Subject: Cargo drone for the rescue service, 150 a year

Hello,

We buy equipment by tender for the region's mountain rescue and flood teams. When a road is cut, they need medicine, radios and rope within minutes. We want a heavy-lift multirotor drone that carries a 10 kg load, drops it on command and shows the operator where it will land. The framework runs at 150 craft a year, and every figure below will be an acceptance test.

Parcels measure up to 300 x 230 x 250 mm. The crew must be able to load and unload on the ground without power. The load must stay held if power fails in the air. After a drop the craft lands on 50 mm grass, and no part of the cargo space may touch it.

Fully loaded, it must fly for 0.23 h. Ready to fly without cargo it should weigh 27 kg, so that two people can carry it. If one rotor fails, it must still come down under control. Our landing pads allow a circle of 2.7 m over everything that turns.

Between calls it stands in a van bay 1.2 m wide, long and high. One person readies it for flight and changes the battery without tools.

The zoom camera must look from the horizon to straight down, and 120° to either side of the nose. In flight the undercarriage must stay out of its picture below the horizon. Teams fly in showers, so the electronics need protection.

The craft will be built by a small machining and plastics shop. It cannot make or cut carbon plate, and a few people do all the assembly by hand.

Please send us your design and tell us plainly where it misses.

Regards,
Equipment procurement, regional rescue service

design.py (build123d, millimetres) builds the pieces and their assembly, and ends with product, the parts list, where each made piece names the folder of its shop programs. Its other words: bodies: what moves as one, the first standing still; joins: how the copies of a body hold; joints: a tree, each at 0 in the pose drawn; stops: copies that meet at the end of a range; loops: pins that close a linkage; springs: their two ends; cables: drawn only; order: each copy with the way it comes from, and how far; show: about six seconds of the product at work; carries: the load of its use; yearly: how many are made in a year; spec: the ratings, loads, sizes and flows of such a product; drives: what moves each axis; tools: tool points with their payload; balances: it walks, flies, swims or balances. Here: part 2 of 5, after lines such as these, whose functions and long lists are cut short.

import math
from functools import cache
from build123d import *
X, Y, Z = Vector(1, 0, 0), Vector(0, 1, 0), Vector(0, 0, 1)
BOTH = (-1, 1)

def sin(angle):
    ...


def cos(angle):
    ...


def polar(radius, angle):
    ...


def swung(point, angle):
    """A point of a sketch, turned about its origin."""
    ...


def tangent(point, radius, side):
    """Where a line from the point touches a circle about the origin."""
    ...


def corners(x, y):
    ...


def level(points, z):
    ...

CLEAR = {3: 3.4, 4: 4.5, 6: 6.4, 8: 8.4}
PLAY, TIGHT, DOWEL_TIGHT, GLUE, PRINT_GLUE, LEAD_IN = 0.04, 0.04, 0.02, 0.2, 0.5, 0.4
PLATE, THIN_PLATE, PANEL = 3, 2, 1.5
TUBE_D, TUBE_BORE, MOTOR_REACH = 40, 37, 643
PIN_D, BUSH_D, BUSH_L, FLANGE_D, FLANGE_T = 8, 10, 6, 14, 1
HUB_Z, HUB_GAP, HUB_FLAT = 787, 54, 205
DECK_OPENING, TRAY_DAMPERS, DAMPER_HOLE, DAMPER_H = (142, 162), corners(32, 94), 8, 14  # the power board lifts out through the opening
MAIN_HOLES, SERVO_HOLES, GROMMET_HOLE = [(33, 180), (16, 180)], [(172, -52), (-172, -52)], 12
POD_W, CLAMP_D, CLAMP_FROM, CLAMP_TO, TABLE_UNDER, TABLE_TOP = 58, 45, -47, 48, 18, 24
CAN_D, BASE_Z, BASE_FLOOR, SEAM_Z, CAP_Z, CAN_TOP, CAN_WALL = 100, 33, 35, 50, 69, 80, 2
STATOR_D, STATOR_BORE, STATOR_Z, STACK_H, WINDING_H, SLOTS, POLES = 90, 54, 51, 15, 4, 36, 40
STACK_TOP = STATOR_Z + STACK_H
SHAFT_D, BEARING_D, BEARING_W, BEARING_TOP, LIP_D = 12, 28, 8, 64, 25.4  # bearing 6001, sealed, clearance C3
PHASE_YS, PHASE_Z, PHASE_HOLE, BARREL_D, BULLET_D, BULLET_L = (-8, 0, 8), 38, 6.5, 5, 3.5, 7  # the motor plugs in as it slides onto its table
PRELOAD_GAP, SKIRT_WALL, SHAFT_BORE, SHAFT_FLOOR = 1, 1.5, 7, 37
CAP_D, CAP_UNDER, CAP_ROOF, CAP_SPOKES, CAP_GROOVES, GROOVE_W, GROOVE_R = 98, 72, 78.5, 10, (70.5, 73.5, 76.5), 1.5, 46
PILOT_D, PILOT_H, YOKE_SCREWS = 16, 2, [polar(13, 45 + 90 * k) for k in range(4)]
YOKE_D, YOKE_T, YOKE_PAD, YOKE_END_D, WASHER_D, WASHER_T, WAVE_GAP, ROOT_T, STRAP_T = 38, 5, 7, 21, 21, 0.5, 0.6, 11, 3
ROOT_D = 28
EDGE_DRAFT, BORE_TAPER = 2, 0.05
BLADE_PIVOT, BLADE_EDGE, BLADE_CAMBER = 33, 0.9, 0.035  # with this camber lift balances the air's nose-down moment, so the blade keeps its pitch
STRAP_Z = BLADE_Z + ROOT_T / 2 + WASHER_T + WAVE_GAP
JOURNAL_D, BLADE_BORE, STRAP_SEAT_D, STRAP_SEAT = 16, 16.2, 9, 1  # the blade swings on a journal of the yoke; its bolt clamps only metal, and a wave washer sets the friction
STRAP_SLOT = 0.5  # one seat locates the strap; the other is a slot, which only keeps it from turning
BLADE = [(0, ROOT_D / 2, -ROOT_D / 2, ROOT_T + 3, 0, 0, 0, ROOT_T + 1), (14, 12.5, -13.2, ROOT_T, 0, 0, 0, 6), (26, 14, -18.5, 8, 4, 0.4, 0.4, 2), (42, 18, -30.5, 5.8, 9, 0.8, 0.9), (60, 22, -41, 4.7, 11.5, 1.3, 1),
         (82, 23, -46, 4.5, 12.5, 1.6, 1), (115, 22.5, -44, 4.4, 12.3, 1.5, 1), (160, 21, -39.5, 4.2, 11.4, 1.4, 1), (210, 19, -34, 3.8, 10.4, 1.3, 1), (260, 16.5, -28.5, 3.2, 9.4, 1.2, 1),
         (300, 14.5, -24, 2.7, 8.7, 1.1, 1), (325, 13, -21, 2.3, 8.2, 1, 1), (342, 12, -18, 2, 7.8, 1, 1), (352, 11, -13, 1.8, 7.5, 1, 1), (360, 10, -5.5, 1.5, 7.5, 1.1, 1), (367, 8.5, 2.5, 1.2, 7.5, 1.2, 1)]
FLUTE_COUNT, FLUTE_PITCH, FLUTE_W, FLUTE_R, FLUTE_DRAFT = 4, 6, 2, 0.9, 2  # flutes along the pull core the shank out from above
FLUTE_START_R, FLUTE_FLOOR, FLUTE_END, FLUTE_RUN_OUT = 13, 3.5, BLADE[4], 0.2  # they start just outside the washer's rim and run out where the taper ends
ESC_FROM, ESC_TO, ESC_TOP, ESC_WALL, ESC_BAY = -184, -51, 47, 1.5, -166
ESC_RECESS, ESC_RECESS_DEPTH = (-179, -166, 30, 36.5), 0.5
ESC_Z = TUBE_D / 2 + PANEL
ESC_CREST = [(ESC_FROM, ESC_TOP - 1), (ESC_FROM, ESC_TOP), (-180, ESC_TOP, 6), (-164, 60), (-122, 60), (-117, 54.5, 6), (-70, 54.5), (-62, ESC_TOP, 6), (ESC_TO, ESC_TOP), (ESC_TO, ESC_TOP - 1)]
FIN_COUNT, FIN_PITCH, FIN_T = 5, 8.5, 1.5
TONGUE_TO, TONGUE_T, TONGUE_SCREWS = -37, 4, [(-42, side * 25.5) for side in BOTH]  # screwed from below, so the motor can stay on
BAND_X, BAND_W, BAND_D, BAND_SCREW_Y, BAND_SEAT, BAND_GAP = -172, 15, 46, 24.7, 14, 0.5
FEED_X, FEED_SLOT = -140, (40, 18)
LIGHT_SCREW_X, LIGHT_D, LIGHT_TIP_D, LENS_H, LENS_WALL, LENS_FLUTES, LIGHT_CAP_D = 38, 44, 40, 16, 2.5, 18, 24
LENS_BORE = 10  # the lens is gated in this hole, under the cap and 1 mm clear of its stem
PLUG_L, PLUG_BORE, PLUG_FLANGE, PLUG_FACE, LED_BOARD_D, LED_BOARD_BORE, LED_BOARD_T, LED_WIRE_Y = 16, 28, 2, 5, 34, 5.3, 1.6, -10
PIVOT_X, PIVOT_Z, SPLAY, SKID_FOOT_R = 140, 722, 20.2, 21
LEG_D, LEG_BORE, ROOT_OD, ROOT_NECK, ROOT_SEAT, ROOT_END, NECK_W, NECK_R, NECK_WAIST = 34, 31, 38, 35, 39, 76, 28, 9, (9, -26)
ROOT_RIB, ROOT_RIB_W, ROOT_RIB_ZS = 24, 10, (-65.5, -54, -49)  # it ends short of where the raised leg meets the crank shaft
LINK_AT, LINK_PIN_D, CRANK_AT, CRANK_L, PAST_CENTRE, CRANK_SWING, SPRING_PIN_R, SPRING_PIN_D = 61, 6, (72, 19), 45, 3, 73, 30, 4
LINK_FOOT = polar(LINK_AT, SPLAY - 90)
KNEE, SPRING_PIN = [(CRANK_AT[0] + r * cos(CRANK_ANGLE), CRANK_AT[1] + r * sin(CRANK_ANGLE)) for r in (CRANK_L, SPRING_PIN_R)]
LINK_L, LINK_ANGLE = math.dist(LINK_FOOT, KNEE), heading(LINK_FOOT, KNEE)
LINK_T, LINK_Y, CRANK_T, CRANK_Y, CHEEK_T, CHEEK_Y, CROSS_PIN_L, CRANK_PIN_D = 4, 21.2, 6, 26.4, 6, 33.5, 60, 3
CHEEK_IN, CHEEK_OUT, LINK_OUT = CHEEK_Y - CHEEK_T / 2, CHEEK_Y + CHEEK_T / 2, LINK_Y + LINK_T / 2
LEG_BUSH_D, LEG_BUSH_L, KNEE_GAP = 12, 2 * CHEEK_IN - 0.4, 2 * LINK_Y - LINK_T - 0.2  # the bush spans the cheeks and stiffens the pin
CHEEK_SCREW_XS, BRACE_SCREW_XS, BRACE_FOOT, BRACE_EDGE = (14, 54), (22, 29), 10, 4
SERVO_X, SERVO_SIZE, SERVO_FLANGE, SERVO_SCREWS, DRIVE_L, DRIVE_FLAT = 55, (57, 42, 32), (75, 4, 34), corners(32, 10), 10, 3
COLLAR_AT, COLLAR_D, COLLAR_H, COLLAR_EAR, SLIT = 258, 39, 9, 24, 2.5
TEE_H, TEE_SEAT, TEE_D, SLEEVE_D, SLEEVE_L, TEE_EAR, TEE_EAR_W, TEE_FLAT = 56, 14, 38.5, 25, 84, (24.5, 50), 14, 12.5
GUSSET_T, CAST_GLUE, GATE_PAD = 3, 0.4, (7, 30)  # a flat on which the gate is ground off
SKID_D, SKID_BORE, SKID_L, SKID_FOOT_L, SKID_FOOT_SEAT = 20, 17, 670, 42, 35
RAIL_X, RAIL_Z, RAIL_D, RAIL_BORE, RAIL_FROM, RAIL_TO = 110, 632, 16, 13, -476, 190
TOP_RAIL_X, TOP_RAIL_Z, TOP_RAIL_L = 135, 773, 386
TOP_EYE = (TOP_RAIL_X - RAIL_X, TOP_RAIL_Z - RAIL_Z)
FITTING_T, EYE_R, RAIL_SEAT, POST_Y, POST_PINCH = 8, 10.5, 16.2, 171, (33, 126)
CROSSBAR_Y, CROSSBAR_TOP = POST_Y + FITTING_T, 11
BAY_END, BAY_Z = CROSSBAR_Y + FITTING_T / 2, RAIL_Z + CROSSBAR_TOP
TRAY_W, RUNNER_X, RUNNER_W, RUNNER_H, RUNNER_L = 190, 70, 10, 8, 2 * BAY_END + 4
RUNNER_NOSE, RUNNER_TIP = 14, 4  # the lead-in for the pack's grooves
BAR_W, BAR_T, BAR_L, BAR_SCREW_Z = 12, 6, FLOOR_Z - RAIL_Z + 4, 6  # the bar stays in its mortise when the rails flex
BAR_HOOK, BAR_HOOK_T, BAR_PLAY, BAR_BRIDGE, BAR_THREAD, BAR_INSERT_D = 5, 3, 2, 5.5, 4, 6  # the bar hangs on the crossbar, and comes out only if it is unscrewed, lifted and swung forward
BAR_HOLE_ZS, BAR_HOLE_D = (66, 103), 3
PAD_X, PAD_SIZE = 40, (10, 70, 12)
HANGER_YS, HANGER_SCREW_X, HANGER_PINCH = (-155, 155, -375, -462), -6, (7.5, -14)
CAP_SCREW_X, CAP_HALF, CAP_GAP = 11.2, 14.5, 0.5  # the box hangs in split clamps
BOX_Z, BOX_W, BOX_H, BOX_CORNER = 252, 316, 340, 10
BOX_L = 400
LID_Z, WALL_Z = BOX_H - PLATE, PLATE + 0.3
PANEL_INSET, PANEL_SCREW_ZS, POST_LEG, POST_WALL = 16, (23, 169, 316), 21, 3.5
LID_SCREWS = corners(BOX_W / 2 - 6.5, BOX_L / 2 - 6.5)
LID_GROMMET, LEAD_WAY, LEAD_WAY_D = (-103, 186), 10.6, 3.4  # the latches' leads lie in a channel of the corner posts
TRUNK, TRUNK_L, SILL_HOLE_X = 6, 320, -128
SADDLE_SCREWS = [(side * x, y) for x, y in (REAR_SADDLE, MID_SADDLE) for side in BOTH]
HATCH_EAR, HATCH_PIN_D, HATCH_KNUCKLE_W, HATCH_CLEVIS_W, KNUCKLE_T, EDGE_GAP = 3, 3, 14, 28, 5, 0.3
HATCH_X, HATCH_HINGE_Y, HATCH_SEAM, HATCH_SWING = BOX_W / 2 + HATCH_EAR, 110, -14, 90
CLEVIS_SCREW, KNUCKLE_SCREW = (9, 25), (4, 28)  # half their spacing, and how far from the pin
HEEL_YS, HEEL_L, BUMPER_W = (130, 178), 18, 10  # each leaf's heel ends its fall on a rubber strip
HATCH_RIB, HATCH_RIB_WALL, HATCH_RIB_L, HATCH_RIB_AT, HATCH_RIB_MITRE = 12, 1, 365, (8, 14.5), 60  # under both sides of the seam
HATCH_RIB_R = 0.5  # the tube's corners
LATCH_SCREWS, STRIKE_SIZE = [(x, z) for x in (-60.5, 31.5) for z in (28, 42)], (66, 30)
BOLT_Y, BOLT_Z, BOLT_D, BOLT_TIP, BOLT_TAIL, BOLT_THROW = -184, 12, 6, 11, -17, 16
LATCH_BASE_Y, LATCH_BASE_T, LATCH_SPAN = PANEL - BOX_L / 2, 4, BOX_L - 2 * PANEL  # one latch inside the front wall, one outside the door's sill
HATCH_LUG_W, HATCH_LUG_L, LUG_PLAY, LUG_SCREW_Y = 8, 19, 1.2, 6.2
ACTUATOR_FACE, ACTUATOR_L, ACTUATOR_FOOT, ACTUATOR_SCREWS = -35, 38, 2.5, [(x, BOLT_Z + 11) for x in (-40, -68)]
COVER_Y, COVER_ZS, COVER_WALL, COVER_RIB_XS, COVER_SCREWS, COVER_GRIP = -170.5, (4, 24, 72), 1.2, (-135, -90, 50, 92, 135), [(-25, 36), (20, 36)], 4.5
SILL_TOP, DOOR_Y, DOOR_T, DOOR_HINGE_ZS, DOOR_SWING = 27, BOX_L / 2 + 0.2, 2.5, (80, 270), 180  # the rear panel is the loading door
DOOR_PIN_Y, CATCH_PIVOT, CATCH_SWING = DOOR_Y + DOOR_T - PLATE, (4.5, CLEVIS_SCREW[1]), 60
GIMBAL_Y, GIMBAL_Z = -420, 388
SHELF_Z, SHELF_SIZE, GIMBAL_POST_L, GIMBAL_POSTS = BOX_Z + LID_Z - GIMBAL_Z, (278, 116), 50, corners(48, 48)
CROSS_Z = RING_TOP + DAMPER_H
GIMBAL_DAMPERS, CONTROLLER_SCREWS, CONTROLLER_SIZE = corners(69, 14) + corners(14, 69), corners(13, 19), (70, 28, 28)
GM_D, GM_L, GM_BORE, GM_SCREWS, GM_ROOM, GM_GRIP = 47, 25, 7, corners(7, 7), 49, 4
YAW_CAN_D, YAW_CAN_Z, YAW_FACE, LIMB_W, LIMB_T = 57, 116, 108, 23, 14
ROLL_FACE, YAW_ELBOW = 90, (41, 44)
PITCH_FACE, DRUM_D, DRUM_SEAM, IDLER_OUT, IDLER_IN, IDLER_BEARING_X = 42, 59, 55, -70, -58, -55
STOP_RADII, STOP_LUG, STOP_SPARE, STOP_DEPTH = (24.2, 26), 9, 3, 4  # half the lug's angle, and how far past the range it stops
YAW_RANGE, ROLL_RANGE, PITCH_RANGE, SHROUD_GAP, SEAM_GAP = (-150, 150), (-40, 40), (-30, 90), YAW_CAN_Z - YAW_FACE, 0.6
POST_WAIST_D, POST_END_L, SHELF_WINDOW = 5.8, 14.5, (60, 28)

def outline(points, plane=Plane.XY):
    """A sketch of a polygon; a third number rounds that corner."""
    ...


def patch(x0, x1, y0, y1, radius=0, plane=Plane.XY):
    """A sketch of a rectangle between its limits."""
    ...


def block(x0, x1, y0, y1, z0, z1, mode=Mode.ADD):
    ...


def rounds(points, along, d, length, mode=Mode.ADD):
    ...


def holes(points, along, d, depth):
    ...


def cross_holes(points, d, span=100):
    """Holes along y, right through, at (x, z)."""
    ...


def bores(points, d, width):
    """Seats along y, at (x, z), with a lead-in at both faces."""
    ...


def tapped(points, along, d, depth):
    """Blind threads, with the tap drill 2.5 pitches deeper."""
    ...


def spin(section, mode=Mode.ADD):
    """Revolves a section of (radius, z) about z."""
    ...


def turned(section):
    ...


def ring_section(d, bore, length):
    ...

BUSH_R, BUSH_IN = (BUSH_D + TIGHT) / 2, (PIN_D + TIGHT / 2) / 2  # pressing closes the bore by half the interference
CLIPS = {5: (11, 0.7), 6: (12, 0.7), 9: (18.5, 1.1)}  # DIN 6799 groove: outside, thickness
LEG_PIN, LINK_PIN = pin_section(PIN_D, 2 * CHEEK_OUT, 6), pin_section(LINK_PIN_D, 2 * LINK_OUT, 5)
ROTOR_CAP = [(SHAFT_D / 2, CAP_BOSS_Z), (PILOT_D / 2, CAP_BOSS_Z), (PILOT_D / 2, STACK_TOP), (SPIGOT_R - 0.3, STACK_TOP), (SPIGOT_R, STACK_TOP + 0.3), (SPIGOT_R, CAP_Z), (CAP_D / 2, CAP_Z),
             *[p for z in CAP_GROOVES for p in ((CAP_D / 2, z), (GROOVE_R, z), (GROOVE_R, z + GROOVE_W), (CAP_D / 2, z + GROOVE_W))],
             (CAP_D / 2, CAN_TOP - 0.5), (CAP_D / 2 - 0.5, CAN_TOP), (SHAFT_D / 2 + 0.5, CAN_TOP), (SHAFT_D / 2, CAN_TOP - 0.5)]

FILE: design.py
CLIP_Z, JOURNAL_R = BASE_Z - CLIPS[9][1], (SHAFT_D - 0.02) / 2  # journals g6: the shaft slides in by hand, and a wave spring preloads both bearings
ROTOR_SHAFT = [(0, BASE_Z - 4), (SHAFT_D / 2 - 0.5, BASE_Z - 4), (JOURNAL_R, BASE_Z - 3.5), (JOURNAL_R, CLIP_Z - 0.05), (4.5, CLIP_Z - 0.05), (4.5, BASE_Z), (JOURNAL_R, BASE_Z),
               (JOURNAL_R, BEARING_TOP), ((SHAFT_D + TIGHT) / 2, BEARING_TOP + 1), ((SHAFT_D + TIGHT) / 2, CAN_TOP), ((PILOT_D - PLAY) / 2, CAN_TOP),
               ((PILOT_D - PLAY) / 2, CAN_TOP + PILOT_H - LEAD_IN), (PILOT_D / 2 - LEAD_IN, CAN_TOP + PILOT_H), (SHAFT_BORE / 2, CAN_TOP + PILOT_H), (SHAFT_BORE / 2, SHAFT_FLOOR), (0, SHAFT_FLOOR)]


def make_rotor_shaft():
    return turned(ROTOR_SHAFT)


def make_rotor_cap():
    with BuildPart() as cap:
        spin(ROTOR_CAP)
        with BuildSketch(Plane.XY.offset(STACK_TOP)):
            Circle(STATOR_D / 2)
            Circle(PILOT_D / 2, mode=Mode.SUBTRACT)
        extrude(amount=CAP_UNDER - STACK_TOP, mode=Mode.SUBTRACT)
        with BuildSketch(Plane.XY.offset(STACK_TOP)) as fan:  # fan pockets, which open into the grooves
            Circle(GROOVE_R + 0.8)
            Circle(19, mode=Mode.SUBTRACT)
            with PolarLocations(CAP_D / 4, CAP_SPOKES):
                Rectangle(CAP_D / 2, 2.5, mode=Mode.SUBTRACT)
            fillet([v for v in fan.vertices() if abs(v.Y) > 0.1], 3.2)
        extrude(amount=CAP_ROOF - STACK_TOP, mode=Mode.SUBTRACT)
        holes(level(YOKE_SCREWS, CAP_UNDER), Z, 4, CAN_TOP)
    return cap.part


BLADE_BOLTS = [(side * BLADE_PIVOT, 0) for side in (1, -1)]


def make_blade_yoke():
    with BuildPart() as yoke:
        with BuildSketch() as plan:
            SlotCenterToCenter(2 * BLADE_PIVOT, YOKE_END_D)
            Circle(YOKE_D / 2)
            fillet([v for v in plan.vertices() if abs(v.X) < YOKE_D / 2], 8)
        extrude(amount=YOKE_T)
        for d, top in ((WASHER_D, YOKE_PAD), (JOURNAL_D, STRAP_Z - CAN_TOP), (STRAP_SEAT_D - PLAY, STRAP_Z - CAN_TOP + STRAP_SEAT)):
            rounds(level(BLADE_BOLTS, 0), Z, d, top)
        rounds([(0, 0, 0)], Z, 10, STRAP_Z - CAN_TOP)
        holes([(0, 0, 0)], Z, PILOT_D, PILOT_H + 0.3)
        holes(level(YOKE_SCREWS, 0), Z, CLEAR[4], YOKE_T)
        holes(level(BLADE_BOLTS, 0), Z, 6, STRAP_Z)
    return yoke.part


def make_blade_strap():
    with BuildPart() as strap:
        with BuildSketch():
            SlotCenterToCenter(2 * BLADE_PIVOT, YOKE_END_D)
            with GridLocations(BLADE_PIVOT, 0, 2, 1):
                SlotOverall(15, 10, mode=Mode.SUBTRACT)
        extrude(amount=STRAP_T)
        holes(level(BLADE_BOLTS, 0), Z, CLEAR[6], STRAP_T)
        with BuildSketch():
            with Locations(BLADE_BOLTS[0]):
                Circle(STRAP_SEAT_D / 2)
            with Locations(BLADE_BOLTS[1]):
                SlotCenterToCenter(STRAP_SLOT, STRAP_SEAT_D)
        extrude(amount=STRAP_SEAT + 0.1, mode=Mode.SUBTRACT)
    return strap.part


def blade_point(row, share, face, hand):
    """A point at a share of the chord: on the back (1), the face (-1) or the mean line (0)."""
    x, lead, trail, thick, pitch, rise, camber, edge = (*row, BLADE_EDGE)[:8]
    y = lead + share * (trail - lead)
    mean = y * sin(pitch) / cos(pitch) + rise + 4 * BLADE_CAMBER * camber * (lead - trail) * share * (1 - share)
    full = abs(sin(180 * abs(share) ** (1 - 0.38 * camber))) ** (0.5 + 0.4 * camber)
    return Vector(x, hand * y, mean + face * (edge + (thick - edge) * full) / 2)


def blade_edge(start, end, outward):
    """A leading or trailing edge, crowned so that it draws from both halves of the mould."""
    crown = (end - start).length / 2 * sin(EDGE_DRAFT)
    return Edge.make_spline([start, (start + end) / 2 + outward * crown, end])


def blade_section(row, hand):
    shares = [0, 0.06, 0.16, 0.32, 0.5, 0.68, 0.84, 0.94, 1]
    back, face = [Edge.make_spline([blade_point(row, s, side, hand) for s in shares], parameters=shares) for side in (1, -1)]
    return Wire([back, blade_edge(back @ 1, face @ 1, Y * -hand), face, blade_edge(face @ 0, back @ 0, Y * hand)])


def blade_flute(k, hand):
    """The room of one flute: drafted, round at its floor and ends, and rising from the eye until it leaves the blade's back."""
    y, (lead, trail) = (k - (FLUTE_COUNT - 1) / 2) * FLUTE_PITCH, FLUTE_END[1:3]
    start = Vector(math.sqrt(FLUTE_START_R ** 2 - y ** 2), hand * y, FLUTE_FLOOR - ROOT_T / 2)
    run = blade_point(FLUTE_END, (y - lead) / (trail - lead), 1, hand) + Z * FLUTE_RUN_OUT - start
    with BuildPart() as flute:
        with BuildSketch(Plane(start + run / 2, x_dir=run, z_dir=run.cross(Y))):
            SlotCenterToCenter(run.length, FLUTE_W)
        extrude(amount=ROOT_T, taper=-FLUTE_DRAFT)
        fillet(flute.faces().sort_by(Axis.Z)[0].edges(), FLUTE_R)
    return flute.part


def make_blade(hand=1):
    """hand 1 turns anticlockwise seen from above; -1 is its mirror image. The ribbed shank leaves the eye at its full width and height, and tapers into the aerofoil without a step."""
    sections = [blade_section(row, hand) for row in BLADE]
    with BuildPart() as blade:
        add(Solid.make_loft(sections))
        revolve(Face(sections[0]).split(Plane.XZ, Keep.BOTTOM), Axis.Z, 180)  # the eye's round end
        for side in BOTH:  # flat seats for the washers
            holes([(0, 0, side * ROOT_T / 2)], Z * side, 1.5 * ROOT_D, ROOT_T)
        add([blade_flute(k, hand) for k in range(FLUTE_COUNT)], mode=Mode.SUBTRACT)
        r = BLADE_BORE / 2
        spin([(0, -ROOT_T / 2), (r + BORE_TAPER, -ROOT_T / 2), (r, -1), (r, 1), (r + BORE_TAPER, ROOT_T / 2), (0, ROOT_T / 2)], Mode.SUBTRACT)
    return blade.part


BAND_SCREWS = [(BAND_X, side * BAND_SCREW_Y) for side in BOTH]


def make_controller_case():
    half, inner = POD_W / 2, POD_W / 2 - ESC_WALL
    bay = [(ESC_FROM + ESC_WALL, 20, 5.5), (ESC_BAY, 20, 1), (ESC_BAY, inner, 5.5), (ESC_TO - ESC_WALL, inner, 5.5)]
    with BuildPart() as case:
        extrude(patch(ESC_FROM, ESC_TO, -half, half, 2, Plane.XY.offset(ESC_Z)), ESC_TOP - ESC_Z)
        extrude(outline([(ESC_TO - 2, -half), (TONGUE_TO, -half, 3), (TONGUE_TO, half, 3), (ESC_TO - 2, half)], Plane.XY.offset(TABLE_TOP)), TONGUE_T)
        for k in range(FIN_COUNT):
            extrude(outline(ESC_CREST, Plane.XZ.offset(FIN_PITCH * (k - FIN_COUNT // 2))), FIN_T / 2, both=True)
        extrude(outline(bay + [(x, -y, r) for x, y, r in bay[::-1]], Plane.XY.offset(ESC_Z)), ESC_TOP - ESC_WALL - ESC_Z, mode=Mode.SUBTRACT)
        holes(level(TONGUE_SCREWS, TABLE_TOP), Z, 3, TONGUE_T)
        holes([(ESC_TO, y, PHASE_Z) for y in PHASE_YS], -X, PHASE_HOLE, ESC_WALL)
        tapped(level(BAND_SCREWS, ESC_Z), Z, 3, 10)
        for side in BOTH:
            extrude(patch(*ESC_RECESS, 2.1, Plane.XZ.offset(side * half)), ESC_RECESS_DEPTH, both=True, mode=Mode.SUBTRACT)
    return case.part


def make_controller_floor():
    with BuildPart() as floor:
        with BuildSketch():
            add(patch(ESC_FROM, ESC_TO, -POD_W / 2, POD_W / 2, 2))
            with Locations((FEED_X, 0)):
                SlotOverall(*FEED_SLOT, mode=Mode.SUBTRACT)
        extrude(amount=PANEL)
        holes(level(BAND_SCREWS, 0), Z, CLEAR[3], PANEL)
    return floor.part


def make_controller_band():
    r, shoulder = TUBE_D / 2, (POD_W / 2, BAND_SEAT - 2)
    x, z = tangent(shoulder, BAND_D / 2, -1)
    with BuildPart() as band:
        with BuildSketch(Plane.YZ):
            Circle(BAND_D / 2)
            Polygon((x, z), shoulder, (POD_W / 2, r - BAND_GAP), (-POD_W / 2, r - BAND_GAP), (-POD_W / 2, shoulder[1]), (-x, z), align=None)
            Circle(r, mode=Mode.SUBTRACT)
            Rectangle(TUBE_D, TUBE_D, align=(Align.CENTER, Align.MIN), mode=Mode.SUBTRACT)
        extrude(amount=BAND_W / 2, both=True)
        holes([(0, y, BAND_SEAT) for _, y in BAND_SCREWS], Z, CLEAR[3], r)
        with BuildSketch(Plane.XY.offset(BAND_SEAT)):  # recesses for the screw heads
            with GridLocations(0, 2 * BAND_SCREW_Y + 6, 1, 2):
                SlotCenterToCenter(6, 6.4, rotation=90)
        extrude(amount=-TUBE_D, mode=Mode.SUBTRACT)
    return band.part


LENS_IN = LIGHT_D / 2 - LENS_WALL
CAP_SEAT, LENS_TOP = PLUG_FACE + LED_BOARD_T, PLUG_FLANGE + LENS_H
LIGHT_PLUG = [(PLUG_BORE / 2, -PLUG_L), (TUBE_BORE / 2 - 0.6, -PLUG_L), (TUBE_BORE / 2 - 0.1, 0.5 - PLUG_L), (TUBE_BORE / 2 - 0.1, 0), (LIGHT_D / 2, 0), (LIGHT_D / 2, PLUG_FLANGE),
              (LENS_IN - 0.2, PLUG_FLANGE), (LENS_IN - 0.7, PLUG_FACE), (2.5, PLUG_FACE), (2.5, 0), (PLUG_BORE / 2, 0)]
LIGHT_CAP = [(0, -1), (2, -1), (2.5, -0.5), (2.5, PLUG_FACE), (1.9, PLUG_FACE), (1.9, CAP_SEAT), (4, CAP_SEAT), (4, LENS_TOP), (LIGHT_CAP_D / 2, LENS_TOP),
             (LIGHT_CAP_D / 2, LENS_TOP + 1), (LIGHT_CAP_D / 2 - 0.6, LENS_TOP + 1.6), (0, LENS_TOP + 1.6)]


def make_light_plug():
    with BuildPart() as plug:
        spin(LIGHT_PLUG)
        cross_holes([(0, LIGHT_SCREW_X - CLAMP_TO)], 3)
        holes([(0, LED_WIRE_Y, 0)], Z, 7, PLUG_FACE)
    return plug.part


def make_light_board():
    return turned(ring_section(LED_BOARD_D, LED_BOARD_BORE, LED_BOARD_T))


def make_lens():
    lean = (LIGHT_D - LIGHT_TIP_D) / 2 / LENS_H
    with BuildPart() as lens:
        spin([(LENS_IN, 0), (LIGHT_D / 2, 0), (LIGHT_TIP_D / 2, LENS_H, 3.5), (LENS_BORE / 2, LENS_H), (LENS_BORE / 2, LENS_H - LENS_WALL), (LENS_IN - lean * (LENS_H - LENS_WALL), LENS_H - LENS_WALL, 1.2)])
        for k in range(LENS_FLUTES):
            angle = 360 / LENS_FLUTES * (k + 0.5)
            holes([(*polar(LIGHT_D / 2 + 1.9, angle), -1)], Vector(*polar(-lean, angle), 1), 5, LENS_H + 3)
    return lens.part


def make_light_cap():
    with BuildPart() as cap:
        spin(LIGHT_CAP)
        holes(level(corners(6.5, 6.5), LENS_TOP), Z, 2, 2)  # for a pin spanner
    return cap.part


# ================= Landing gear
SERVO_BOLTS = [(SERVO_X + x, CRANK_AT[1] + z) for x, z in SERVO_SCREWS]


def make_gear_cheek():
    top, outer, under, throat = HUB_Z - PIVOT_Z, 91, 3, 39
    with BuildPart() as cheek:
        with BuildSketch(Plane.XZ):
            add(outline([(-17, top), (-17, 42, 6), (-9, 34, 6), (-8, 0), (8, 0), (12.5, throat, 2.5), (19, throat, 2.5), (19, under, 2), (outer, under, 2), (outer, top, 2)]))
            Circle(8)
        extrude(amount=CHEEK_T / 2, both=True)
        for side in BOTH:
            extrude(patch(23, outer - 5, throat, top - 14, 4, Plane.XZ.offset(side * CHEEK_T / 2)), 2, both=True, mode=Mode.SUBTRACT)
        bores([(0, 0)], PIN_D, CHEEK_T)
        bores([CRANK_AT], BUSH_D, CHEEK_T)
        cross_holes([(45, CRANK_AT[1])], 22)
        bores([(TOP_RAIL_X - PIVOT_X, TOP_RAIL_Z - PIVOT_Z)], RAIL_SEAT, CHEEK_T)
        cross_holes(SERVO_BOLTS, 3)
        tapped([(x, 0, top) for x in CHEEK_SCREW_XS], -Z, 3, 10.5)
    return cheek.part


ROOT_BORE = [(0, -ROOT_SEAT), ((LEG_D + GLUE) / 2, -ROOT_SEAT), ((LEG_D + GLUE) / 2, 0.5 - ROOT_END), ((LEG_D + GLUE) / 2 + 0.5, -ROOT_END), (0, -ROOT_END)]


def make_leg_root():
    foot = (ROOT_OD / 2 + 0.5, -ROOT_NECK)
    x, z = tangent(foot, NECK_R, 1)
    with BuildPart() as root:
        with BuildSketch(Plane.XZ):
            Circle(NECK_R)
            add(outline([foot, (*NECK_WAIST, 15), (NECK_R, 0), (-x, z), (-foot[0], foot[1])]))
        extrude(amount=NECK_W / 2, both=True)
        rib = [(ROOT_RIB + 1, -ROOT_END), (ROOT_RIB + 1, ROOT_RIB_ZS[1]), (foot[0], ROOT_RIB_ZS[2], 6.5)]
        extrude(outline([(-foot[0], foot[1]), (-foot[0], -ROOT_END), *rib, foot], Plane.XZ), ROOT_OD, both=True)
        with BuildSketch(Plane.XY.offset(-ROOT_END)) as plan:  # the socket, with a rib on its outer side
            Circle(ROOT_OD / 2)
            add(patch(0, ROOT_RIB, -ROOT_RIB_W / 2, ROOT_RIB_W / 2))
            fillet([v for v in plan.vertices() if 0 < v.X < ROOT_OD / 2], 5.5)
        extrude(amount=2 * ROOT_END, mode=Mode.INTERSECT)
        revolve(patch(ROOT_OD / 2, ROOT_OD, -ROOT_END, ROOT_RIB_ZS[0], plane=Plane.XZ), Axis.Z, mode=Mode.SUBTRACT)  # round below the rib, where the crank shaft comes close
        spin(ROOT_BORE, Mode.SUBTRACT)
        bores([(0, 0)], LEG_BUSH_D, NECK_W)
        cross_holes([(0, -LINK_AT)], LINK_PIN_D)
    return root.part


LEG_BUSH_R = (LEG_BUSH_D + TIGHT) / 2
LEG_BUSH = [(BUSH_IN, 0), (LEG_BUSH_R - 0.3, 0), (LEG_BUSH_R, 1), (LEG_BUSH_R, LEG_BUSH_L), (BUSH_IN + 0.3, LEG_BUSH_L), (BUSH_IN, LEG_BUSH_L - 0.3)]


def make_leg_bush():
    return turned(LEG_BUSH)

def make_gear_crank():
    hub, end = 8, 6
    lean = math.degrees(math.acos((hub - end) / CRANK_L))
    with BuildPart() as crank:
        with BuildSketch(Plane.XZ):
            Circle(hub)
            Polygon(polar(hub, -lean), (CRANK_L + end * cos(lean), -end * sin(lean)), (CRANK_L + end * cos(lean), end * sin(lean)), polar(hub, lean), align=None)
            with Locations((CRANK_L, 0)):
                Circle(end)
        extrude(amount=CRANK_T / 2, both=True)
        for at, d in (((0, 0), PIN_D), ((SPRING_PIN_R, 0), SPRING_PIN_D - DOWEL_TIGHT), ((CRANK_L, 0), LINK_PIN_D - DOWEL_TIGHT)):
            bores([at], d, CRANK_T)
        holes([(0, 0, -2 * hub)], Z, CRANK_PIN_D - DOWEL_TIGHT, 4 * hub)
    return crank.part


def make_gear_link():
    x, z = swung((SPRING_PIN[0] - LINK_FOOT[0], SPRING_PIN[1] - LINK_FOOT[1]), -LINK_ANGLE)
    nose, r = z + SPRING_PIN_D / 2, 5.5  # the nose bears on the spring pin, past centre
    with BuildPart() as link:
        with BuildSketch(Plane.XZ):
            add(outline([(0, -r), (LINK_L + r, -r, r), (LINK_L + r, nose, 2.2), (x + 3, nose), (x + 3, nose + 6, 3), (LINK_L - 3, nose + 6, 5), (LINK_L - 10, r, 5), (0, r)]))
            Circle(r)
        extrude(amount=LINK_T / 2, both=True)
        bores([(0, 0), (LINK_L, 0)], LINK_PIN_D + 0.05, LINK_T)
    return link.part


SHAFT_R, SHAFT_END = (PIN_D - PLAY) / 2, CHEEK_OUT + DRIVE_L
CRANK_SHAFT = [(0, -CHEEK_OUT), (SHAFT_R - LEAD_IN, -CHEEK_OUT), (SHAFT_R, LEAD_IN - CHEEK_OUT), (SHAFT_R, SHAFT_END - LEAD_IN), (SHAFT_R - LEAD_IN, SHAFT_END), (0, SHAFT_END)]
KNEE_SPACER = ring_section(8, LINK_PIN_D + 0.2, KNEE_GAP)


def make_crank_shaft():
    with BuildPart() as shaft:
        spin(CRANK_SHAFT)
        block(DRIVE_FLAT, PIN_D, -PIN_D, PIN_D, CHEEK_OUT, SHAFT_END, Mode.SUBTRACT)
        holes([(-PIN_D, 0, side * CRANK_Y) for side in BOTH], X, CRANK_PIN_D - DOWEL_TIGHT, 2 * PIN_D)
    return shaft.part


def make_knee_spacer():
    return turned(KNEE_SPACER)


def make_leg_pin():
    return turned(LEG_PIN)


def make_link_pin():
    return turned(LINK_PIN)


def make_leg_collar():
    reach = COLLAR_EAR + COLLAR_H / 2
    with BuildPart() as collar:
        with BuildSketch() as plan:
            Circle(COLLAR_D / 2)
            add(patch(-reach - 1, 0, -6, 6))
            add(patch(0, reach + 1, -1.5, 1.5))
            fillet([v for v in plan.vertices() if abs(v.X) < COLLAR_EAR], 1.6)
            Circle(LEG_D / 2 + 0.05, mode=Mode.SUBTRACT)
            add(patch(-2 * reach, 0, -SLIT / 2, SLIT / 2), mode=Mode.SUBTRACT)
        extrude(amount=COLLAR_H / 2, both=True)
        with BuildSketch(Plane.XZ):  # round ears
            SlotOverall(2 * reach, COLLAR_H)
        extrude(amount=COLLAR_D, both=True, mode=Mode.INTERSECT)
        cross_holes([(COLLAR_EAR, 0)], CLEAR[3])
        holes([(-COLLAR_EAR, 0, 0)], -Y, CLEAR[3], 10)
        holes([(-COLLAR_EAR, 0, 0)], Y, 3, 10)
    return collar.part


TEE_BORE = [(0, TEE_SEAT - 0.4), ((LEG_D + CAST_GLUE) / 2, TEE_SEAT - 0.4, 1), ((LEG_D + CAST_GLUE) / 2, TEE_H - 0.5), (LEG_D / 2 + 0.6, TEE_H), (0, TEE_H)]


def tee_casting():
    with BuildPart() as tee:
        spin([(0, -10), (TEE_FLAT + 1, -10, 5), (TEE_D / 2, TEE_SEAT), (TEE_D / 2, TEE_H), (0, TEE_H)])
        rounds([(0, -SLEEVE_L / 2, 0)], Y, SLEEVE_D, SLEEVE_L)
        extrude(outline([(2 - SLEEVE_L / 2, 12), (SLEEVE_L / 2 - 2, 12), (15, 32), (-15, 32)], Plane.YZ), GUSSET_T / 2, both=True)  # gussets
        extrude(patch(10, TEE_EAR[0] + 5.5, TEE_EAR[1] - 5.5, TEE_EAR[1] + 5.5, 5, Plane.XZ), TEE_EAR_W / 2, both=True)
        block(-TEE_D / 2, 0, -GATE_PAD[0] / 2, GATE_PAD[0] / 2, TEE_SEAT, TEE_SEAT + GATE_PAD[1])
        spin(TEE_BORE, Mode.SUBTRACT)
        block(0, 2 * TEE_D, -SLIT / 2, SLIT / 2, TEE_SEAT + 10, TEE_H, Mode.SUBTRACT)
        cross_holes([(0, 0)], SKID_D + CAST_GLUE)
        for side in BOTH:
            holes([(side * TEE_FLAT, 0, 0)], X * side, 9, 5)
    return tee.part


def make_skid_tee():
    with BuildPart() as tee:
        add(tee_casting())
        cross_holes([TEE_EAR], CLEAR[3])
        holes([(-TEE_D, 0, 0)], X, CLEAR[3], 2 * TEE_D)
    return tee.part


SKID_FOOT = [(SKID_D / 2 + 0.5, 0), (13, 0), (14, 4), (19, 7, 2), (SKID_FOOT_R, 15), (SKID_FOOT_R, 19), (20.5, 25, 1), (18.7, 25.5), (18.3, 32, 1), (16.8, 32.5), (16, SKID_FOOT_L, 2), (0, SKID_FOOT_L),
             (0, SKID_FOOT_SEAT), (SKID_D / 2 - 0.45, SKID_FOOT_SEAT), (SKID_D / 2 - 0.35, 1.5)]


def make_skid_foot():
    return turned(SKID_FOOT)


def make_tube(d, bore, length, drilled=()):
    """Roll-wrapped carbon tube; drilled: (z, way, diameter) of its cross holes."""
    with BuildPart() as tube:
        spin(ring_section(d, bore, length))
        for z, way, size in drilled:
            holes([Z * z - way * d], way, size, 2 * d)
    return tube.part


# ================= Battery bay
def pinch_ear(x, side=1):
    """Adds to the sketch a slit ear under a payload rail's eye."""
    reach, chin = HANGER_PINCH[0], HANGER_PINCH[1] - 4
    add(outline([(x + side * a, *more) for a, *more in [(0, 0), (-EYE_R, 0), (-EYE_R, chin, 2), (reach, chin), (reach, -9, 2.2), (EYE_R, -4, 5), (EYE_R, 0)][::side]]))
    add(patch(x - SLIT / 2, x + SLIT / 2, chin - 1, 0), mode=Mode.SUBTRACT)


def pinch_holes(x, side=1):
    holes([(x, 0, HANGER_PINCH[1])], X * side, CLEAR[3], EYE_R)
    holes([(x, 0, HANGER_PINCH[1])], X * -side, 3, EYE_R)


def make_bay_post():
    x, z = TOP_EYE
    inner, outer, chin = 5, 15, POST_PINCH[1] - 4
    with BuildPart() as post:
        with BuildSketch(Plane.XZ):
            add(outline([(0, 0), tangent((outer, 12), EYE_R, -1), (outer, 12), (outer, chin, 3.5), (POST_PINCH[0], chin, 1), (POST_PINCH[0], z - 11, 2), (x + EYE_R, z - 5, 5),
                         (x + EYE_R, z + EYE_R, EYE_R), (inner, z + EYE_R, 2), (inner, EYE_R, 2.2), (0, EYE_R)]))
            Circle(EYE_R)
            add(patch(x - SLIT / 2, x + SLIT / 2, chin - 1, z), mode=Mode.SUBTRACT)
            pinch_ear(0)
        extrude(amount=FITTING_T / 2, both=True)
        bores([(0, 0), TOP_EYE], RAIL_SEAT, FITTING_T)
        holes([(x, 0, POST_PINCH[1])], X, CLEAR[3], EYE_R)
        tapped([(x - SLIT / 2, 0, POST_PINCH[1])], -X, 3, 9)
        pinch_holes(0)
    return post.part


def make_crossbar():
    inner, outer = RAIL_X - EYE_R, RAIL_X + EYE_R
    half = [(inner, 1, 3.5), (inner, -4), (outer - 2, -4), (outer, 0), (outer, CROSSBAR_TOP, EYE_R)]
    with BuildPart() as bar:
        with BuildSketch(Plane.XZ):
            add(outline(half + [(-p[0], *p[1:]) for p in half[::-1]]))
            for side in BOTH:
                pinch_ear(side * RAIL_X, side)
        extrude(amount=FITTING_T / 2, both=True)
        bores([(side * RAIL_X, 0) for side in BOTH], RAIL_SEAT, FITTING_T)
        for side in BOTH:
            pinch_holes(side * RAIL_X, side)
        cross_holes([(0, BAR_SCREW_Z)], BAR_INSERT_D)
        holes([(side * RUNNER_X, 0, 0) for side in BOTH], Z, 3, CROSSBAR_TOP)
    return bar.part


RUNNER_SCREWS = corners(RUNNER_X, CROSSBAR_Y)


def make_battery_tray():
    with BuildPart() as tray:
        with BuildSketch():
            RectangleRounded(TRAY_W, 2 * BAY_END, 5)
            with GridLocations(38, 84, 3, 4):
                RectangleRounded(26, 68, 8, mode=Mode.SUBTRACT)
            with GridLocations(0, 2 * BAY_END, 1, 2):  # notches that locate the bars' hooks
                RectangleRounded(BAR_W + 1, 2 * (FITTING_T + BAR_PLAY + BAR_HOOK_T + 3), 3.2, mode=Mode.SUBTRACT)
        extrude(amount=THIN_PLATE)
        holes(level(RUNNER_SCREWS, 0), Z, CLEAR[3], THIN_PLATE)
    return tray.part


def make_runner():
    ends = [(0, side * CROSSBAR_Y) for side in BOTH]
    w, l, tip = RUNNER_W / 2, RUNNER_L / 2, -RUNNER_L / 2 - RUNNER_NOSE
    with BuildPart() as runner:
        extrude(outline([(-RUNNER_TIP / 2, tip), (RUNNER_TIP / 2, tip), (w, -l), (w, l), (-w, l), (-w, -l)]), RUNNER_H)
        extrude(outline([(tip, RUNNER_TIP), (-l, RUNNER_H), (tip, RUNNER_H)], Plane.YZ), w, both=True, mode=Mode.SUBTRACT)
        holes(level(ends, 0), Z, CLEAR[3], RUNNER_H)
        holes(level(ends, RUNNER_H / 2), Z, 6.5, RUNNER_H)
    return runner.part


def make_retaining_bar():
    back, top, tip = BAR_T / 2, CROSSBAR_TOP + BAR_BRIDGE, CROSSBAR_TOP - BAR_HOOK
    jaw, relief = back + FITTING_T + BAR_PLAY, 1.6
    with BuildPart() as bar:
        with BuildSketch(Plane.YZ):
            add(outline([(-back, 0), (back, 0), (back, CROSSBAR_TOP), (jaw, CROSSBAR_TOP, relief), (jaw, tip, 1), (jaw + BAR_HOOK_T, tip, 1), (jaw + BAR_HOOK_T, top, 2), (back, top, 4.5), (back, BAR_L, 1.5), (-back, BAR_L, 1.5)]))
            with Locations((back + relief, CROSSBAR_TOP)):
                Circle(relief, mode=Mode.SUBTRACT)
        extrude(amount=BAR_W / 2, both=True)
        holes([(0, -back, BAR_SCREW_Z)], Y, CLEAR[BAR_THREAD], BAR_T)
        cross_holes([(0, z) for z in BAR_HOLE_ZS], BAR_HOLE_D)
    return bar.part


def make_foam_pad():
    with BuildPart() as pad:
        with BuildSketch():
            RectangleRounded(*PAD_SIZE[:2], 2)
        extrude(amount=PAD_SIZE[2])
    return pad.part


def make_hanger():
    foot, inner, slit_x = BOX_Z + BOX_H - RAIL_Z, -13, 1.5
    ear, chin = HANGER_PINCH[0], HANGER_PINCH[1] - 4
    with BuildPart() as hanger:
        extrude(outline([(inner, foot), (slit_x, foot), (slit_x, 0), (slit_x + SLIT, 0), (slit_x + SLIT, chin), (ear, chin), (ear, -9, 2), (EYE_R, -4, 5), (EYE_R, EYE_R, EYE_R), (inner, EYE_R, EYE_R)], Plane.XZ),
                FITTING_T / 2, both=True)
        bores([(0, 0)], RAIL_SEAT, FITTING_T)
        holes([(slit_x, 0, HANGER_PINCH[1])], X, CLEAR[3], EYE_R)
        holes([(slit_x, 0, HANGER_PINCH[1])], -X, 3, 2 * EYE_R)
        tapped([(HANGER_SCREW_X, 0, foot)], Z, 4, 11)
    return hanger.part


CAP_SCREWS = [(side * CAP_SCREW_X, 0) for side in BOTH]


def make_box_hanger():
    foot, chin = BOX_Z + BOX_H - RAIL_Z, -EYE_R - 1
    with BuildPart() as hanger:
        extrude(outline([(-13, foot), (1.5, foot), (1.5, chin, 5.5), (CAP_HALF, chin, 1), (CAP_HALF, -CAP_GAP), (-CAP_HALF, -CAP_GAP), (-CAP_HALF, chin - 4)], Plane.XZ), FITTING_T / 2, both=True)
        cross_holes([(0, 0)], RAIL_D + 0.1)
        tapped([(-CAP_SCREW_X, 0, -CAP_GAP)], -Z, 3, 10)
        holes([(CAP_SCREW_X, 0, chin)], Z, 3, -chin)
        tapped([(HANGER_SCREW_X, 0, foot)], Z, 4, 11)
    return hanger.part


def make_hanger_cap():
    with BuildPart() as cap:
        block(-CAP_HALF, CAP_HALF, -FITTING_T / 2, FITTING_T / 2, CAP_GAP, CROSSBAR_TOP)
        cross_holes([(0, 0)], RAIL_D + 0.1)
        holes(level(CAP_SCREWS, 0), Z, CLEAR[3], CROSSBAR_TOP)
    return cap.part


# ================= Cargo box
def hanger_screws(ys):
    return [(side * (RAIL_X + HANGER_SCREW_X), y) for y in ys for side in (1, -1)]


def post_profile():
    """The corner post's extrusion, measured from the box's corner."""
    back = PANEL + POST_WALL
    leg = [(-BOX_CORNER, 0), (-BOX_CORNER, -PANEL), (-POST_LEG, -PANEL, 0.5), (-POST_LEG, -back, 0.5), (-13, -back, 1)]
    with BuildSketch(Plane.XY.offset(WALL_Z)) as profile:
        add(outline([(0, 0, BOX_CORNER - 1), *leg, *[(p[1], p[0], *p[2:]) for p in leg[::-1]]]))
        with Locations((-LEAD_WAY, -LEAD_WAY)):  # a channel into which a lead is pressed
            Circle(LEAD_WAY_D / 2 + 1.2)
            Circle(LEAD_WAY_D / 2, mode=Mode.SUBTRACT)
            Rectangle(LEAD_WAY_D, 2.2, rotation=225, align=(Align.MIN, Align.CENTER), mode=Mode.SUBTRACT)
    return profile.sketch


def make_corner_post():
    with BuildPart() as post:
        extrude(post_profile(), LID_Z - WALL_Z)
        holes([(-PANEL_INSET, 0, z) for z in PANEL_SCREW_ZS], -Y, 3, PANEL + POST_WALL)
        holes([(0, -PANEL_INSET, z) for z in PANEL_SCREW_ZS], -X, 3, PANEL + POST_WALL)
        tapped([(LID_SCREWS[0][0] - BOX_W / 2, LID_SCREWS[0][1] - BOX_L / 2, LID_Z)], -Z, 4, 11)
    return post.part


def panel_screws(span):
    return [(side * (span / 2 - PANEL_INSET), z) for side in BOTH for z in PANEL_SCREW_ZS]


CLEVIS_SCREWS = [(side * CLEVIS_SCREW[0], CLEVIS_SCREW[1]) for side in BOTH]
KNUCKLE_SCREWS = [(side * KNUCKLE_SCREW[0], -KNUCKLE_SCREW[1]) for side in BOTH]
LUG_SCREWS = [(0, side * LUG_SCREW_Y) for side in BOTH]


def box_panel(span, more=()):
    half = span / 2 - BOX_CORNER - 0.2
    with BuildPart() as panel:
        extrude(patch(-half, half, WALL_Z, LID_Z), PANEL)
        holes(level([*panel_screws(span), *more], 0), Z, CLEAR[3], PANEL)
    return panel.part


def make_front_panel():
    return box_panel(BOX_W, LATCH_SCREWS)


def make_rear_panel():
    """The loading door."""
    half = BOX_W / 2 - EDGE_GAP
    with BuildPart() as door:
        extrude(patch(-half, half, SILL_TOP + 0.5, LID_Z, 2), DOOR_T)
        holes([(-HATCH_X - b, z + a, 0) for z in DOOR_HINGE_ZS for a, b in KNUCKLE_SCREWS], Z, CLEAR[3], DOOR_T)
    return door.part


def make_side_panel():
    """Carries a leaf's hinges, and at its rear edge the door's hinges or catches."""
    below = [(side * HATCH_HINGE_Y + a, PLATE + b) for side in BOTH for a, b in CLEVIS_SCREWS]
    return box_panel(BOX_L, below + [(DOOR_PIN_Y - b, z + a) for z in DOOR_HINGE_ZS for a, b in CLEVIS_SCREWS])


def make_box_lid():
    with BuildPart() as lid:
        with BuildSketch():
            RectangleRounded(BOX_W, BOX_L, BOX_CORNER - 1)
        extrude(amount=PLATE)
        holes(level(LID_SCREWS + hanger_screws(HANGER_YS[:2]), 0), Z, CLEAR[4], PLATE)
        holes([(*LID_GROMMET, 0)], Z, GROMMET_HOLE, PLATE)
        holes(level(SADDLE_SCREWS, 0), Z, CLEAR[3], PLATE)
    return lid.part


def leaf(seam, more=()):
    """A leaf of the floor, hinged at +x, with its heel and a tongue over the rear strike plate."""
    w, l, heel, tongue = BOX_W / 2 - EDGE_GAP, BOX_L / 2, HATCH_X + HEEL_L, BOLT_Y + LATCH_SPAN + STRIKE_SIZE[1] / 2
    edge = seam + STRIKE_SIZE[0] / 2 - HATCH_SEAM
    plan = [(seam, -l), (w, -l, BOX_CORNER - 1), (w, HEEL_YS[0], 3), (heel, HEEL_YS[0], 3), (heel, HEEL_YS[1], 3), (w, HEEL_YS[1], 3), (w, l, BOX_CORNER - 1), (edge, l, 8), (edge, tongue, 4), (seam, tongue)]
    with BuildPart() as plate:
        extrude(outline(plan), PLATE)
        holes(level([(HATCH_X + b, side * HATCH_HINGE_Y + a) for side in BOTH for a, b in KNUCKLE_SCREWS] + list(more), 0), Z, CLEAR[3], PLATE)
    return plate.part


def make_hatch():
    return leaf(HATCH_SEAM, [(x, BOLT_Y + shift + y) for shift in (0, LATCH_SPAN) for x, y in LUG_SCREWS])


def make_hatch_flap():
    return leaf(2 * EDGE_GAP - HATCH_SEAM)


def make_hatch_rib():
    with BuildPart() as rib:
        with BuildSketch(Plane.XZ):
            RectangleRounded(HATCH_RIB, HATCH_RIB, HATCH_RIB_R)
            Rectangle(HATCH_RIB - 2 * HATCH_RIB_WALL, HATCH_RIB - 2 * HATCH_RIB_WALL, mode=Mode.SUBTRACT)
        extrude(amount=HATCH_RIB_L / 2, both=True)
        split(bisect_by=Plane((0, -HATCH_RIB_L / 2, HATCH_RIB / 2), z_dir=(0, *polar(1, HATCH_RIB_MITRE))))
    return rib.part


def make_hatch_clevis():
    """The pin lies along x; the wall is toward -y."""
    e, top, fork = HATCH_EAR, CLEVIS_SCREW[1] + 4, HATCH_KNUCKLE_W / 2 + 0.3
    with BuildPart() as clevis:
        with BuildSketch(Plane.YZ):
            Circle(e)
            add(outline([(-e, 0), (e, 0), (e, PLATE + KNUCKLE_T), (e, top, 2), (-e, top)]))
        extrude(amount=HATCH_CLEVIS_W / 2, both=True)
        block(-fork, fork, -e, e, -e, PLATE + KNUCKLE_T, Mode.SUBTRACT)
        holes([(-HATCH_CLEVIS_W / 2, 0, 0)], X, HATCH_PIN_D - DOWEL_TIGHT, HATCH_CLEVIS_W)
        cross_holes(CLEVIS_SCREWS, 3)
    return clevis.part


def make_hatch_knuckle():
    r, end, under = HATCH_EAR - 0.2, -KNUCKLE_SCREW[1] - 4, -PLATE - KNUCKLE_T
    with BuildPart() as knuckle:
        with BuildSketch(Plane.YZ):
            Circle(r)
            add(outline([(r, 0), (-r, 0), (-r, -PLATE), (end, -PLATE), (end, under, 1), (r, under, KNUCKLE_T)]))
            with Locations((-r - 1.6, -PLATE)):  # relief for the leaf's edge
                Circle(1.6, mode=Mode.SUBTRACT)
        extrude(amount=HATCH_KNUCKLE_W / 2, both=True)
        holes([(-HATCH_KNUCKLE_W / 2, 0, 0)], X, HATCH_PIN_D + 0.2, HATCH_KNUCKLE_W)
        holes(level(KNUCKLE_SCREWS, under), Z, 3, KNUCKLE_T)
    return knuckle.part


def latch_base(x0, x1, top, threaded=(), plain=()):
    """A plate for the actuator, with a guide for the bolt on each side of the lug."""
    face, gap = LATCH_BASE_Y + LATCH_BASE_T, HATCH_LUG_W / 2 + LUG_PLAY
    with BuildPart() as base:
        extrude(patch(x0, x1, WALL_Z, top, 1, Plane.XZ.offset(-face)), LATCH_BASE_T)
        for x in (-gap - 8, gap):
            block(x, x + 8, face, BOLT_Y + 6, WALL_Z, BOLT_Z + 7)
        holes([(-20, BOLT_Y, BOLT_Z)], X, BOLT_D, 40)
        holes([(x, LATCH_BASE_Y, z) for x, z in [*ACTUATOR_SCREWS, *threaded]], Y, 3, LATCH_BASE_T)
        for x, z, d in plain:
            holes([(x, LATCH_BASE_Y, z)], Y, d, LATCH_BASE_T)
    return base.part


def make_bolt_guide():
    return latch_base(ACTUATOR_FACE - ACTUATOR_L, LATCH_SCREWS[-1][0] + 4.5, LATCH_SCREWS[-1][1] + 4.5, LATCH_SCREWS + COVER_SCREWS)


SILL_SCREWS = panel_screws(BOX_W)[::len(PANEL_SCREW_ZS)]


def make_door_sill():
    half = BOX_W / 2 - BOX_CORNER - 0.2
    return latch_base(-half, half, SILL_TOP, plain=[*level(SILL_SCREWS, CLEAR[3]), (SILL_HOLE_X, BOLT_Z, PHASE_HOLE)])


def make_latch_cover():
    """A smooth apron across the front wall, which keeps parcels off the latch, its lug and its lead."""
    (foot, knee, top), w = COVER_ZS, COVER_WALL
    body = [(LATCH_BASE_Y, foot), (COVER_Y, foot), (COVER_Y, knee, 10), (LATCH_BASE_Y + 0.8, top), (LATCH_BASE_Y, top)]
    room = [(LATCH_BASE_Y, foot), (COVER_Y - w, foot), (COVER_Y - w, knee - 0.3, 10 - w), (LATCH_BASE_Y, top - 1)]
    bosses = [(x, LATCH_BASE_Y + LATCH_BASE_T, z) for x, z in COVER_SCREWS]
    with BuildPart() as cover:
        extrude(outline(body, Plane.YZ), COVER_RIB_XS[-1] + w / 2, both=True)
        for left, right in zip(COVER_RIB_XS, COVER_RIB_XS[1:]):
            extrude(outline(room, Plane.YZ.offset((left + right) / 2)), (right - left - w) / 2, both=True, mode=Mode.SUBTRACT)
        rounds(bosses, Y, 10, COVER_Y - LATCH_BASE_Y)
        extrude(outline(body, Plane.YZ), BOX_W / 2, both=True, mode=Mode.INTERSECT)
        holes(bosses, Y, CLEAR[3], COVER_GRIP)
        holes([(x, y + COVER_GRIP, z) for x, y, z in bosses], Y, 6.5, COVER_Y - LATCH_BASE_Y)
        block(-BOX_W / 2, 0, BOLT_Y - 6, BOLT_Y + 3, foot, BOLT_Z + 4, Mode.SUBTRACT)  # the lead's way through the ribs
    return cover.part


def make_hatch_lug():
    half, top = HATCH_LUG_L / 2, BOLT_Z + 6
    with BuildPart() as lug:
        extrude(outline([(-half, PLATE), (half, PLATE), (half, top, 4), (-half, top, 4)], Plane.YZ), HATCH_LUG_W / 2, both=True)
        holes([(-HATCH_LUG_W / 2, 0, BOLT_Z - 0.3)], X, BOLT_D + 0.5, HATCH_LUG_W)
        tapped(level(LUG_SCREWS, PLATE), Z, 3, 7)
    return lug.part


def make_strike_plate():
    with BuildPart() as plate:
        with BuildSketch():
            RectangleRounded(*STRIKE_SIZE, 4)
        extrude(amount=PANEL)
        holes(level(LUG_SCREWS, 0), Z, CLEAR[3], PANEL)
    return plate.part


BOLT_R, BOLT_L = (BOLT_D - 0.1) / 2, BOLT_TIP - BOLT_TAIL
HATCH_BOLT = [(0, -7), (1.5, -7), (2, -6.5), (2, -1.5), (1.5, -1.5), (1.5, 0), (BOLT_R, 0), (BOLT_R, BOLT_L - 2), (BOLT_R - 1, BOLT_L), (0, BOLT_L)]


def make_hatch_bolt():
    return turned(HATCH_BOLT)


# ================= Gimbal
def make_gimbal_shelf():
    with BuildPart() as shelf:
        with BuildSketch():
            RectangleRounded(*SHELF_SIZE, 8)
            RectangleRounded(*SHELF_WINDOW, 6, mode=Mode.SUBTRACT)  # cable way
        extrude(amount=PLATE)
        holes(level(hanger_screws([y - GIMBAL_Y for y in HANGER_YS[2:]]), 0), Z, CLEAR[4], PLATE)
        holes(level(GIMBAL_POSTS, 0), Z, CLEAR[3], PLATE)
    return shelf.part


def make_gimbal_ring_plate():
    x, y = GIMBAL_DAMPERS[0]
    with BuildPart() as ring:
        extrude(outline([(*swung((x + 10, side * (y + 15)), 90 * k), 10) for k in range(4) for side in BOTH]), PLATE)
        holes([(0, 0, 0)], Z, 100, PLATE)
        holes(level(GIMBAL_DAMPERS, 0), Z, DAMPER_HOLE, PLATE)
        holes(level(GIMBAL_POSTS, 0), Z, CLEAR[3], PLATE)
    return ring.part


def make_gimbal_cross_plate():
    x, y = GIMBAL_DAMPERS[0]
    limb = [(x + 9, -y - 9, 8), (x + 9, y + 9, 8), (y + 9, y + 9, 20)]
    with BuildPart() as cross:
        extrude(outline([(*swung(p, 90 * k), p[2]) for k in range(4) for p in limb]), THIN_PLATE)
        holes([(0, 0, 0)], Z, 14, THIN_PLATE)
        holes(level(GIMBAL_DAMPERS, 0), Z, DAMPER_HOLE, THIN_PLATE)
        holes(level(CONTROLLER_SCREWS, 0), Z, CLEAR[3], THIN_PLATE)
    return cross.part


# The six faces that the gimbal motors bolt to; each normal points away from its motor.
YAW_BACK, YAW_FRONT = Plane(Z * (YAW_FACE + GM_L), X, Z), Plane(Z * YAW_FACE, X, -Z)
ROLL_BACK, ROLL_FRONT = Plane(Y * (ROLL_FACE + GM_L), X, Y), Plane(Y * ROLL_FACE, X, -Y)
PITCH_BACK, PITCH_FRONT = Plane(X * (PITCH_FACE + GM_L), Y, X), Plane(X * PITCH_FACE, Y, -X)


def motor_holes(face, depth=LIMB_T):
    """Four counterbored holes behind a gimbal motor's face."""
    holes([face.from_local_coords(p) for p in level(GM_SCREWS, 0)], face.z_dir, CLEAR[3], GM_GRIP)
    holes([face.from_local_coords(p) for p in level(GM_SCREWS, GM_GRIP)], face.z_dir, 6, depth)


# The mouths of the three motors' shrouds; each normal is its joint's axis.
YAW_MOUTH, ROLL_MOUTH, PITCH_MOUTH = Plane(Z * YAW_CAN_Z, Y, Z), Plane(Y * (ROLL_FACE + SHROUD_GAP), X, Y), Plane(X * (DRUM_SEAM + SEAM_GAP), Y, X)


def sector(mouth, section, start, end, mode):
    add(mouth.location * Rot(0, 0, start) * Solid.revolve(patch(*section, plane=Plane.XZ).face(), end - start, Axis.Z), mode=mode)


def stop_lug(mouth, gap):
    """A lug on the driven limb, which reaches across the gap into the shroud."""
    sector(mouth, (*STOP_RADII, -gap - 2, STOP_DEPTH), -STOP_LUG, STOP_LUG, Mode.ADD)


def stop_track(mouth, span):
    """The groove in the shroud whose ends stop that lug."""
    spare = STOP_LUG + STOP_SPARE
    sector(mouth, (GM_D / 2, STOP_RADII[1] + 0.5, -1, STOP_DEPTH + 0.6), span[0] - spare, span[1] + spare, Mode.SUBTRACT)


def make_yaw_can():
    web, r, room = YAW_FACE + GM_L, YAW_CAN_D / 2, GM_ROOM / 2
    with BuildPart() as can:
        spin([(room, YAW_CAN_Z), (r, YAW_CAN_Z, 1), (r, CROSS_Z), (r - 2, CROSS_Z), (r - 2, web + GM_GRIP), (6, web + GM_GRIP), (6, web), (room, web)])
        rounds(level(CONTROLLER_SCREWS, web + GM_GRIP), Z, 8.5, CROSS_Z - web - GM_GRIP)
        holes(level(CONTROLLER_SCREWS, CROSS_Z), -Z, 2.3, 11)
        motor_holes(YAW_BACK)
        stop_track(YAW_MOUTH, YAW_RANGE)
    return can.part
